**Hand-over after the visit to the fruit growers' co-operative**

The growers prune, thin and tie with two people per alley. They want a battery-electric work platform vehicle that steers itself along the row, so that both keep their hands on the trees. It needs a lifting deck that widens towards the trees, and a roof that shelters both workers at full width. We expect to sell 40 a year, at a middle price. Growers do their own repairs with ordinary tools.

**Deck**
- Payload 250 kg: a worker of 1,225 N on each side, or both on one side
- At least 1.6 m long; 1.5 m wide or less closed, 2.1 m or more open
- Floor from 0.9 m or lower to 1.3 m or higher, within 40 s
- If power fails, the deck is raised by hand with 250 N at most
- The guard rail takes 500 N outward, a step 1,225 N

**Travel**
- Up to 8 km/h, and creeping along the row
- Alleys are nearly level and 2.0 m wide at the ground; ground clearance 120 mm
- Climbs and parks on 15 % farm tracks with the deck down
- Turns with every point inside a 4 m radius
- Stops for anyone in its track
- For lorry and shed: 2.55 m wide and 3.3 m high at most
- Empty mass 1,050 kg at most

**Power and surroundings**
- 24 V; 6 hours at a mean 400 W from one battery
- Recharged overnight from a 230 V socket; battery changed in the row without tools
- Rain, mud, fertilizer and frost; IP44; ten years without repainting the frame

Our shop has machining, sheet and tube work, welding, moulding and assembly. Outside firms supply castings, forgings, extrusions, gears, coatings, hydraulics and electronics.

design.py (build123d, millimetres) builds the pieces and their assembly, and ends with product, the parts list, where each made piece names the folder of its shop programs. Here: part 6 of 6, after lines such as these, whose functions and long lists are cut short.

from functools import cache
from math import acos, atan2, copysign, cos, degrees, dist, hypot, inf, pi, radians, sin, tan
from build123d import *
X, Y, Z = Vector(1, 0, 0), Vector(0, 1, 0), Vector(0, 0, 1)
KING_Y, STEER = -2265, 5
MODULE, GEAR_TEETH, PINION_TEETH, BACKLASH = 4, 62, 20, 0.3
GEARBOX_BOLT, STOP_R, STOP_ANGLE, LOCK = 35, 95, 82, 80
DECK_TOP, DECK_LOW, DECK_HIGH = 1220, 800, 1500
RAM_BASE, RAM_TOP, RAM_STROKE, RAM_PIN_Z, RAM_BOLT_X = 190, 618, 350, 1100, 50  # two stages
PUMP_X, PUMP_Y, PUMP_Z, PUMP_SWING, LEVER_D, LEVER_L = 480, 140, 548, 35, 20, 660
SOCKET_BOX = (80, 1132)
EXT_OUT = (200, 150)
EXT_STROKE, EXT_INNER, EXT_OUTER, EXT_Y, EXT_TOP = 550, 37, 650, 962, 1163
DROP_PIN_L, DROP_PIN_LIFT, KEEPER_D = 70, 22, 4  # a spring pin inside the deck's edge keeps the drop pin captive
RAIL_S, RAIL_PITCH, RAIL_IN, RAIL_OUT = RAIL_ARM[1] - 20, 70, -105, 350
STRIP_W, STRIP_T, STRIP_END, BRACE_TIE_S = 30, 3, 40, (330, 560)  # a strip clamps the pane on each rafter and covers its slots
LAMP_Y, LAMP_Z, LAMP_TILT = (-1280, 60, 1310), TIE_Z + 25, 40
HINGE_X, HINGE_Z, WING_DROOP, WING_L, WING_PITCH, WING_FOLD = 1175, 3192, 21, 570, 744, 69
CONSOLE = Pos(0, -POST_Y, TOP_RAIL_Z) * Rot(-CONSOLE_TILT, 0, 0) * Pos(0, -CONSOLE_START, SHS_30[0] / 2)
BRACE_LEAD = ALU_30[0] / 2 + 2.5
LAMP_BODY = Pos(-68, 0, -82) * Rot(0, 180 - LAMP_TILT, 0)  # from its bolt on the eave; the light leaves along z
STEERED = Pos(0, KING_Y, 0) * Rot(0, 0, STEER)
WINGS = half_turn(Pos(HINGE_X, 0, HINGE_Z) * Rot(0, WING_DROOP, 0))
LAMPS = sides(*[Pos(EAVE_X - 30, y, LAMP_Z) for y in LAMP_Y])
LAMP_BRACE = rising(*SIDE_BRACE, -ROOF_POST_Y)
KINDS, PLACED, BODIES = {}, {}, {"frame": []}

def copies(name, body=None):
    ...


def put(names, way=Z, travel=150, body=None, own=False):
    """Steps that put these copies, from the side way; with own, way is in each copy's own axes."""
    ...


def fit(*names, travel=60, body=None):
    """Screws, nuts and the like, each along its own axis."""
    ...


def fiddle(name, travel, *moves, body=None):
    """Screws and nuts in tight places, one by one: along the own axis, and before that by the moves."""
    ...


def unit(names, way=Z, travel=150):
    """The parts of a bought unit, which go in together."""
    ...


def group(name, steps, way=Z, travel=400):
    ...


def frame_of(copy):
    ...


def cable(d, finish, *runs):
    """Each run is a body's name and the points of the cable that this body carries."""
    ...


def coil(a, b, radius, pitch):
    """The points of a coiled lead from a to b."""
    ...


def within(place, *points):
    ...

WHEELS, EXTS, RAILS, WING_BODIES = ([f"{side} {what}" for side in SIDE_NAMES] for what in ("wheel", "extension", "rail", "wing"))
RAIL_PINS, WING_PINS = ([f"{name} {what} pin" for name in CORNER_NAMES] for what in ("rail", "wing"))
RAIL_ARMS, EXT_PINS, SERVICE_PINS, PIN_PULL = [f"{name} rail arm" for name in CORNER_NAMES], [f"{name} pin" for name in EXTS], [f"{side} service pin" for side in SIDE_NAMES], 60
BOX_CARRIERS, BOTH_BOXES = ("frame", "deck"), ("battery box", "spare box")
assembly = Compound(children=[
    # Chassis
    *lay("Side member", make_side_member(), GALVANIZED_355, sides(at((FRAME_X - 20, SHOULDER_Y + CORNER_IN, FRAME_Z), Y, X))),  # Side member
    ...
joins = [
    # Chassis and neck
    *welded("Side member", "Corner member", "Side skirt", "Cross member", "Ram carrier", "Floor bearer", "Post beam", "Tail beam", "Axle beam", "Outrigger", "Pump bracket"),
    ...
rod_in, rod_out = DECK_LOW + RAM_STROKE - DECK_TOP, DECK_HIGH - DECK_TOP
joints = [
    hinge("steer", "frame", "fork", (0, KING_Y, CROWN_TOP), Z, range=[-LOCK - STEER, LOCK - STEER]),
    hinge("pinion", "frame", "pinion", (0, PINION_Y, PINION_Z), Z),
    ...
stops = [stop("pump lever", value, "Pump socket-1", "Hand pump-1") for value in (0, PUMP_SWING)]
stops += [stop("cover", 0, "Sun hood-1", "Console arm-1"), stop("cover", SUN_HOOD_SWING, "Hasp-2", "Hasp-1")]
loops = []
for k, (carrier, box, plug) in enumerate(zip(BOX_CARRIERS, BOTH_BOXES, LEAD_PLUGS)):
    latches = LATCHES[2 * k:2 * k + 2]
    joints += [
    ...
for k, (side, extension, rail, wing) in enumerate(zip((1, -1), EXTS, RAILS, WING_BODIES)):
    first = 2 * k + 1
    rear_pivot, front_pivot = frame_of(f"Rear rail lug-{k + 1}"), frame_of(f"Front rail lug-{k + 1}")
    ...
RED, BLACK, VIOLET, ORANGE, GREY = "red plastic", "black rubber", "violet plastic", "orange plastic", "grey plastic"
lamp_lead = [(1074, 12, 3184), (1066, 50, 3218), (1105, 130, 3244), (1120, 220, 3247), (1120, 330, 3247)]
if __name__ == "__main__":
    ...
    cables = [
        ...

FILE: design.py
        # Lamps
        cable(5, BLACK, ["deck", (SOCKET_BOX[0], -1058, 1082), (95, -1075, 1045), (125, -1105, 1100), *coil((150, -1115, 1180), (470, -1110, 2680), 15, 45), (520, -1085, 2800), (565, -1068, 2905),
                         *within(LAMP_BRACE, (BRACE_LEAD + 4, 8, 110), *[(BRACE_LEAD, 0, s + step) for s in BRACE_TIE_S for step in (-40, -10, 10, 25)]), (1060, -1055, 3212), (1110, -1190, 3215), *within(LAMPS[0] * LAMP_BODY, (0, 12, -50), (0, 12, -28))]),
        cable(5, BLACK, ["deck", *within(LAMPS[0] * LAMP_BODY, (0, -12, -28)), (1090, -1250, 3245), (600, -1180, 3275), (0, -1180, 3205), (-600, -1180, 3275), (-1090, -1250, 3245), *within(LAMPS[3] * LAMP_BODY, (0, 12, -28))]),
        *[cable(5, BLACK, ["deck", *[(side * x, a + y, z) for x, y, z in lamp_lead], *[(side * x, b - y, z) for x, y, z in lamp_lead[::-1]]]) for side in (1, -1) for a, b in zip(LAMP_Y, LAMP_Y[1:])],
    ]

    def battery_box(k):  # the battery's leads go on from above, before the lid
        carrier, body = BOX_CARRIERS[k - 1], BOTH_BOXES[k - 1]
        box = [*put("Box plug wall", body=body), *put("Box wall", body=body, travel=300), *put("Box ledge", -Z, body=body),
               *fit("Box handle", "Handle screw", "Battery plug", "Plug screw", body=body), *fiddle("Handle nut", 80, 200 * Z, body=body), *fiddle("Plug nut", 80, 200 * Z, body=body),
               *put("Battery", -Z, 250, body=body), *fit("Battery bolt", "Box lid", "Lid screw", body=body)]
        return [*put("Box tray", body=carrier), *fit("Box tray screw", body=carrier), *fiddle("Box tray nut", 25, -15 * Y, -200 * Z, body=carrier), *group(f"battery {k}", box, travel=100),
                *[step for n, side in ((2 * k - 1, X), (2 * k, -X)) for step in unit([f"Box latch-{n}", f"Latch lever-{n}"], side, 40)], *fit("Latch screw", body=body), *put(f"Lead plug-{k}", Y, PIN_PULL)]

    def bush_screws(*corner_numbers):
        return [step for k in corner_numbers for step in group(f"bush screw {k}", [*put(f"Bush screw-{k}"), *put(f"Bush nut-{k}", -Z, 20, own=True)], frame_of(f"Bush nut-{k}").z_dir, 60)]

    def post_steps(k):  # a front post's bush goes on before its slider, which wouldn't pass through it
        n = (k + 1) // 2
        top = put(f"Post plug-{n}") if k % 2 else [*put(f"Guide bush-{k}", travel=750), *put(f"Post slider-{n}"), *fit(f"Slider pin-{n}")]
        return group(f"post {k}", [*put(f"Post foot-{k}"), *put(f"Guide post-{k}"), *top])

    def extension_steps(body):
        return [*put("Extension edge", body=body), *put(["Extension end", "Extension joist", "Pin joist", "Extension arm", "Extension handle"], body=body),
                *put("Extension floor", body=body), *fit("Extension screw", body=body)]

    def wing_steps(body, up):
        return [step for name in ("Wing edge", "Wing rafter", "Wing spar", "Stay rafter", "Wing pane", "Wing strip") for step in put(name, up, body=body)] + fit("Wing pane screw", body=body)

    chassis = [
        *put("Side member"), *put("Corner member"), *put("Nose member"), *put(["Cross member", "Ram carrier", "Floor bearer", "Post beam", "Tail beam", "Axle beam"]),
        *put("Crush sleeve"), *put("Outrigger"), *put("Loop handle"), *put("Side skirt", -Z), *put("Corner skirt", -Z), *put("Nose skirt", -Z), *put("Axle hanger", -Z), *put("Axle pad", -Z),
        *put("Equipment tray", -Z), *put("Pump bracket", X), *put("Neck sill"), *put("Neck prop"), *put("Neck riser"), *put("Neck arm", -Y), *put("Neck front"),
        *put("Neck plate"), *put("Neck bulkhead"), *put("Steering stop"), *put("Knee plate"), *put("Motor plate"), *put("Neck gusset", travel=400),
        *fit("Floor nut", "Hood nut", "Unit nut", "Lead clip", travel=30),
    ]
    deck = [
        *put("Spine"), *put("Arm guide", Z, 700, own=True), *put("End beam", -Y, own=True), *put("Beam rib", X, own=True), *put("Sill plate", -Z), *put("Deck sill", -Z), *put("Joist rest"), *put("Deck edge"), *put("Ramp rib", X, own=True),
        *put(["Deck joist", "End joist"]), *put(["Guide sleeve", "Rear guide sleeve", "Post socket"], travel=200), *fit("Sleeve nut", travel=30), *put("Ladder bracket", Y), *put("Ladder stile", Y), *put("Ladder rung", Y),
        *put("Stand upright"), *put("Stand brace"), *put("Stand bar"), *put("Stand post"), *put("Stand tie"), *put("Sleeve strut"), *put("Rail sleeve"), *fit("Rail stop nut"),
        *put("Front upright"), *put(["Upper plate", "Lower plate"], -Y), *put("Top rail"), *put("Sensor shroud", -Y), *fit("Console arm", "Rail plug"),
        *put(["Guide bush-1", "Guide bush-3"], -Z), *put(["Guide bush-5", "Guide bush-6"]), *bush_screws(1, 3), *fit("Upper bush screw"),
        *[step for k in range(8) for step in put(f"Roller-{k + 1}", X if k < 4 else -X, 600)], *fit("Roller bolt", travel=75), *fit("Roller nut", travel=20),
        *fiddle("Glide", 10, lambda glide: copysign(90, glide.origin.X) * X, -200 * Z),
        *fit("End joist nut", travel=30), *put("Deck floor", travel=1200), *fit("Deck screw", "Deck end screw"), *battery_box(2), *put("Charger"), *fit("Charger bolt", "Charger nut", travel=80), *fit("Roof socket", "Socket screw", "Obstacle sensor", travel=120), *fit("Sensor screw", travel=40),
    ]
    panel = [*put("Console panel"), *fit("Joystick", "Stop button", "Key switch", "Speed knob", "Lift switch", "Lamp switch", "Battery gauge", "Switch nut")]
    roof = [
        *put("Ridge"), *put(["Gable post", "King post"], -Z), *put("Roof diagonal", X), *put("Gable tie", -Z), *put(["Purlin", "Eave"], -Z), *put(["Rafter", "Gable rafter"]),
        *put("Roof leg", -Z), *put("Knee brace", X), *put("Side brace", Y), *put(["Hinge lug", "Hinge quadrant"], -Z), *put("Gable-1", Y), *put("Gable-2", -Y), *fit("Gable rivet", "Lamp sleeve"),
        *[step for k in range(6) for step in unit([f"Lamp-{k + 1}", f"Lamp lens-{k + 1}"], -Z)], *fiddle("Lamp bolt", 50, 200 * Z), *fit("Lamp nut", "Roof pane"), *put("Ridge cap"), *fit("Roof strip", "Roof pane screw"),
        *[step for wing, place in zip(WING_BODIES, WINGS) for step in group(wing, wing_steps(wing, Plane(place).z_dir), Plane(place).x_dir, 200)],
        *put("Hinge washer", -Z), *fit("Hinge sleeve", "Hinge bolt", "Hinge nut", "Wing pin"), *[step for k in range(4) for step in unit([f"Stay rod-{k + 1}", f"Stay tube-{k + 1}"], -Z, 400)],
        *fit("Stay root sleeve", "Stay root bolt", "Stay root nut", "Stay tip sleeve", "Stay tip bolt", "Stay tip nut", travel=70),
    ]
    across_fork, along_fork = Plane(STEERED).x_dir, Plane(STEERED).y_dir
    fore_or_aft = lambda nut: copysign(1, Plane(STEERED).to_local_coords(nut.origin).Y) * along_fork
    order = [
        *chassis,
        {"put": ["Front floor-1"], "path": [[0, 430, 0], [0, 0, 500]]}, *put("Rear floor"), *put(["Floor grommet", "Neck grommet"], travel=60), *fit("Floor screw"),
        *put(["Inverter", "Main contactor", "Main fuse", "Pack fuse", "Junction box", "Cable clamp", "Tilt sensor", "Power pack"], travel=200),
        *fit("Inverter screw", "Tray screw", "Tray nut", "Power pack bolt", travel=200), *put("Hatch"), *fit("Hatch screw"),
        *fit("Height sensor", "Deck switch"), *unit(["Stop station", "Station button"], Y), *fit("Unit screw", travel=100), {"put": copies("Neck tie"), "in_place": "tied"},
        # Rear axle and wheels
        *group("rear axle", [*unit(["Transaxle", "Half shaft", "Traction motor"]), *fit("Motor screw", travel=250), *fit("Traction brake", "Brake screw", travel=70)], -Z, 300), *fit("Axle bolt"),
        *[step for k, side in enumerate((X, -X)) for step in (*unit([f"Rear rim-{2 * k + 1}", f"Rear tyre-{2 * k + 1}"], side, 250), *put(f"Wheel spacer-{k + 1}", side, 200),
                                                              *unit([f"Rear rim-{2 * k + 2}", f"Rear tyre-{2 * k + 2}"], side, 250))], *fit("Rear wheel bolt", travel=300),
        # Steering
        *put("Kingpin housing", -Z), *fit("Housing bolt"), *unit(["Kingpin bearing cup-1", "Kingpin bearing cone-1"], -Z), *put("Kingpin seal", -Z), *unit(["Kingpin bearing cup-2", "Kingpin bearing cone-2"]),
        *unit(["Steering gearmotor", "Steering output"], -Z, 250), *fit("Gearmotor washer", "Gearmotor screw"), *group("kingpin", [*put("Kingpin foot"), *put("Kingpin")], -Z, 450), *put("Bearing nut", travel=260), *fit("Gear key"),
        *group("steering gear", [*put("Steering gear"), *fit("Lock stop screw")], travel=260), *put("Gear nut", travel=220), *put("Steering pinion"), *put("Pinion washer"), *fit("Pinion screw"),
        *put("Encoder bracket", travel=260), *fit("Bracket screw", travel=100), *unit(["Steering encoder", "Encoder hub"], travel=200), *fit("Encoder screw", "Encoder set screw"), *put("Steering driver"), *fit("Driver screw"),
        *group("hood tail", [*put("Hood tail"), *put(["Hood baffle", "Hood strap"], -Z), *put("Hood back"), *put("Hood facet")], travel=500),
        *group("hood", [*put("Hood"), *put("Hood front", -Y), *put("Camera arm", -Y), *put("Camera plate", -Y), *fit("Row camera", "Camera illuminator", "Camera screw", travel=160),
                        *fit("Camera nut", travel=20), *put("Visor", travel=250), *fit("Visor screw")], travel=500), *fit("Hood screw", "Seam screw"),
        *group("mast", [*put("Mast"), *put("Mast cap"), *put("Pointer"), *fit("Pointer tip")]), *fit("Mast bolt", "Mast nut"),
        # Fork and front wheel
        *group("fork", [*put("Fork crown"), *put("Fork leg", -Z), *put("Fork arch", -Y, own=True)], -Z, 100), *fit("Crown bolt", "Crown nut", travel=45),
        *group("front wheel", [*put("Front axle"), *put("Front hub", -across_fork, 250), *unit(["Front rim", "Front tyre"], across_fork, 450), *fit("Front wheel bolt", travel=250),
                               *unit(["Flange bearing-1", "Bearing insert-1"], across_fork), *unit(["Flange bearing-2", "Bearing insert-2"], -across_fork), *fiddle("Insert set screw", 100, lambda screw: copysign(200, screw.origin.X) * across_fork)], -Z, 600),
        *fit("Fork washer", "Fork bolt"), *fiddle("Fork nut", 26, lambda nut: 40 * fore_or_aft(nut), lambda nut: -42 * nut.z_dir, lambda nut: 60 * fore_or_aft(nut), lambda nut: -200 * nut.z_dir),
        # Lift and deck
        *unit(["Ram seat", "Ram barrel", "Ram stage", "Ram rod", "Ram eye ball"], travel=500), *fit("Ram bolt", "Ram nut", travel=120), *unit(["Hand pump", "Pump socket"], -Y), *fit("Pump bolt"),
        *put("Lever clip"), *fit("Clip screw"), *fit("Pump lever", travel=LEVER_L), *fit("Lever grip", travel=120), *fit("Lever bolt"), *fit("Lever nut", travel=15),
        *[step for k in range(1, 5) for step in post_steps(k)], *fit("Post washer", "Post bolt", travel=130),
        *battery_box(1), *group("deck", deck, travel=1300), *bush_screws(2, 4), *fiddle("Ram pin", 140, -200 * Z), *fit("Ram pin nut"), *fit("Post nut", travel=40), *fit("Service pin", travel=100),
        *[step for body, side in zip(EXTS, (X, -X)) for step in group(body, extension_steps(body), side, 1150)], *fiddle("Arm stop sleeve", 45, -200 * Z), *fiddle("Arm stop bolt", 58, -200 * Z), *fiddle("Arm stop nut", 20, -200 * Z), *fit("Extension pin", "Pin keeper", travel=80),
        *fit("Rail arm", travel=750), *fit("Rail stop screw", "Rail pin"),
        *[step for body in RAILS for step in group(body, [*put("Side rail", body=body), *put(["Front rail lug", "Rear rail lug"], body=body)], travel=100)],
        *fit("Rail pivot sleeve", "Rail pivot washer", "Rail pivot bolt", "Rail pivot nut", travel=70),
        # Console and roof
        *group("console", [*put("Console box"), *put("Hasp-1", X), *fit("Cover nut"), *put("Board standoff", -Z, own=True), *fit("Control board", "Board screw", "Cable gland", "Gland nut", travel=100)], Plane(CONSOLE).z_dir),
        *fit("Console sleeve", "Console bolt", "Console nut", travel=100), *group("panel", panel, Plane(CONSOLE).z_dir), *fit("Panel screw"),
        {"group": "sun hood", "steps": [*put("Sun hood"), *put("Sun hood cheek-1", X), *put("Sun hood cheek-2", -X), *put("Hasp-2", X)]},
        {"put": ["@sun hood"], "path": [list(-25 * Plane(CONSOLE).z_dir), list(-300 * Plane(CONSOLE).y_dir)]},
        *put(["Cover washer-1", "Cover washer-3"], -Plane(CONSOLE).z_dir, 60), *fit("Cover sleeve", "Cover washer-2", "Cover washer-4", "Cover knob"),
        {"put": copies("Cable tie"), "in_place": "tied"},
        *put("Roof post", travel=200), *fit("Roof post sleeve"), *fiddle("Roof post bolt", 70, lambda bolt: copysign(150, bolt.origin.Y) * Y), *fit("Wing nut"), *group("roof", roof, travel=300), *fit("Leg sleeve", "Leg bolt", "Leg nut", travel=70),
        {"put": copies("Brace tie"), "in_place": "tied"},
    ]

    # 6.4 N m x 75 at 93%, shared by the differential; 8 km/h with a weakened field. The brake on the motor holds each wheel, as the differential locks when it drops
    wheel_drive = {"rated": 223, "peak": 655, "speed": 447, "brake": True}
    product = {
        "name": "Self-steering orchard work platform vehicle", "yearly": 40,
        "pieces": KINDS, "bodies": BODIES, "joins": joins, "joints": joints, "stops": stops, "loops": loops, "cables": cables, "order": order,
        "bends": [[clip, "Pump lever-1"] for clip in copies("Lever clip")],
        "couples": [{"follows": "pinion", "drive": "steer", "ratio": -GEAR_TEETH / PINION_TEETH, "between": ["Steering pinion-1", "Steering gear-1"]}],
        "rolls": {"along": list(-Y), "wheels": [["front wheel", "Front tyre-1"], *[[wheel, *copies("Rear tyre", wheel)] for wheel in WHEELS]]},
        "drives": [
            {"joint": "steer", "by": ["Steering gearmotor-1", "Steering output-1"], "rated": 416, "peak": 720, "speed": 24},  # 1.27 N m x 240 x 3.1 at 44%
            {"joint": "left wheel", "by": ["Traction motor-1", "Half shaft-1"], "with": "right wheel", **wheel_drive},
            {"joint": "right wheel", "by": ["Traction motor-1", "Half shaft-2"], "with": "left wheel", **wheel_drive},
            {"joint": "lift stage 1", "by": ["Ram barrel-1", "Ram stage-1"], "rated": 22600, "peak": 28000, "speed": 18},  # 80 bar (relief at 100) and 3 l/min on 60
            {"joint": "lift stage 2", "by": ["Ram stage-1", "Ram rod-1"], "rated": 12700, "peak": 15900, "speed": 31},  # and on 45
        ],
        "tools": [{"on": "Deck floor-1", "at": [0, 0, DECK_TOP], "payload_kg": 250}],
        "carries": [{"on": [floor], "newtons": 1225} for floor in copies("Extension floor")],  # a worker with tools on each side
        "spec": {"grams": 887000,
                 "volts": 24, "watts": 400, "run_hours": 6, "ip": 44,  # the mean draw at working speed, from one battery
                 "loads": [{"on": "Side rail-1", "newtons": 500, "way": list(X)}, {"on": "Ladder rung-2", "newtons": 1225, "way": list(-Z)}, {"joint": "pump lever", "newtons": 250},
                           {"on": "Deck floor-1", "newtons": 1225, "way": list(-Z), "at": [150, 800, DECK_TOP]}]},
        "show": [
            {"move": {"steer": -STEER, "lift stage 2": rod_in, **dict.fromkeys(WING_PINS, PIN_PULL)}, "seconds": 0.4},
            {"move": {"lift stage 1": -RAM_STROKE, **dict.fromkeys(WING_BODIES, WING_FOLD)}, "seconds": 1},
            {"move": {"roll": 1200}, "seconds": 1.4},
            {"move": {"lift stage 1": 0}, "seconds": 0.7},
            {"move": {"lift stage 2": rod_out}, "seconds": 0.6},
            {"move": {**dict.fromkeys(EXT_PINS, DROP_PIN_LIFT), **dict.fromkeys(RAIL_PINS, PIN_PULL)}, "seconds": 0.4},
            {"move": {**{name: EXT_STROKE - out for name, out in zip(EXTS, EXT_OUT)}, **dict.fromkeys(RAIL_ARMS, RAIL_OUT), **dict.fromkeys(WING_BODIES, 0)}, "seconds": 1.2},
            {"move": {"steer": LOCK - STEER, **dict.fromkeys(EXT_PINS + RAIL_PINS + WING_PINS, 0)}, "seconds": 1},
        ],
    }
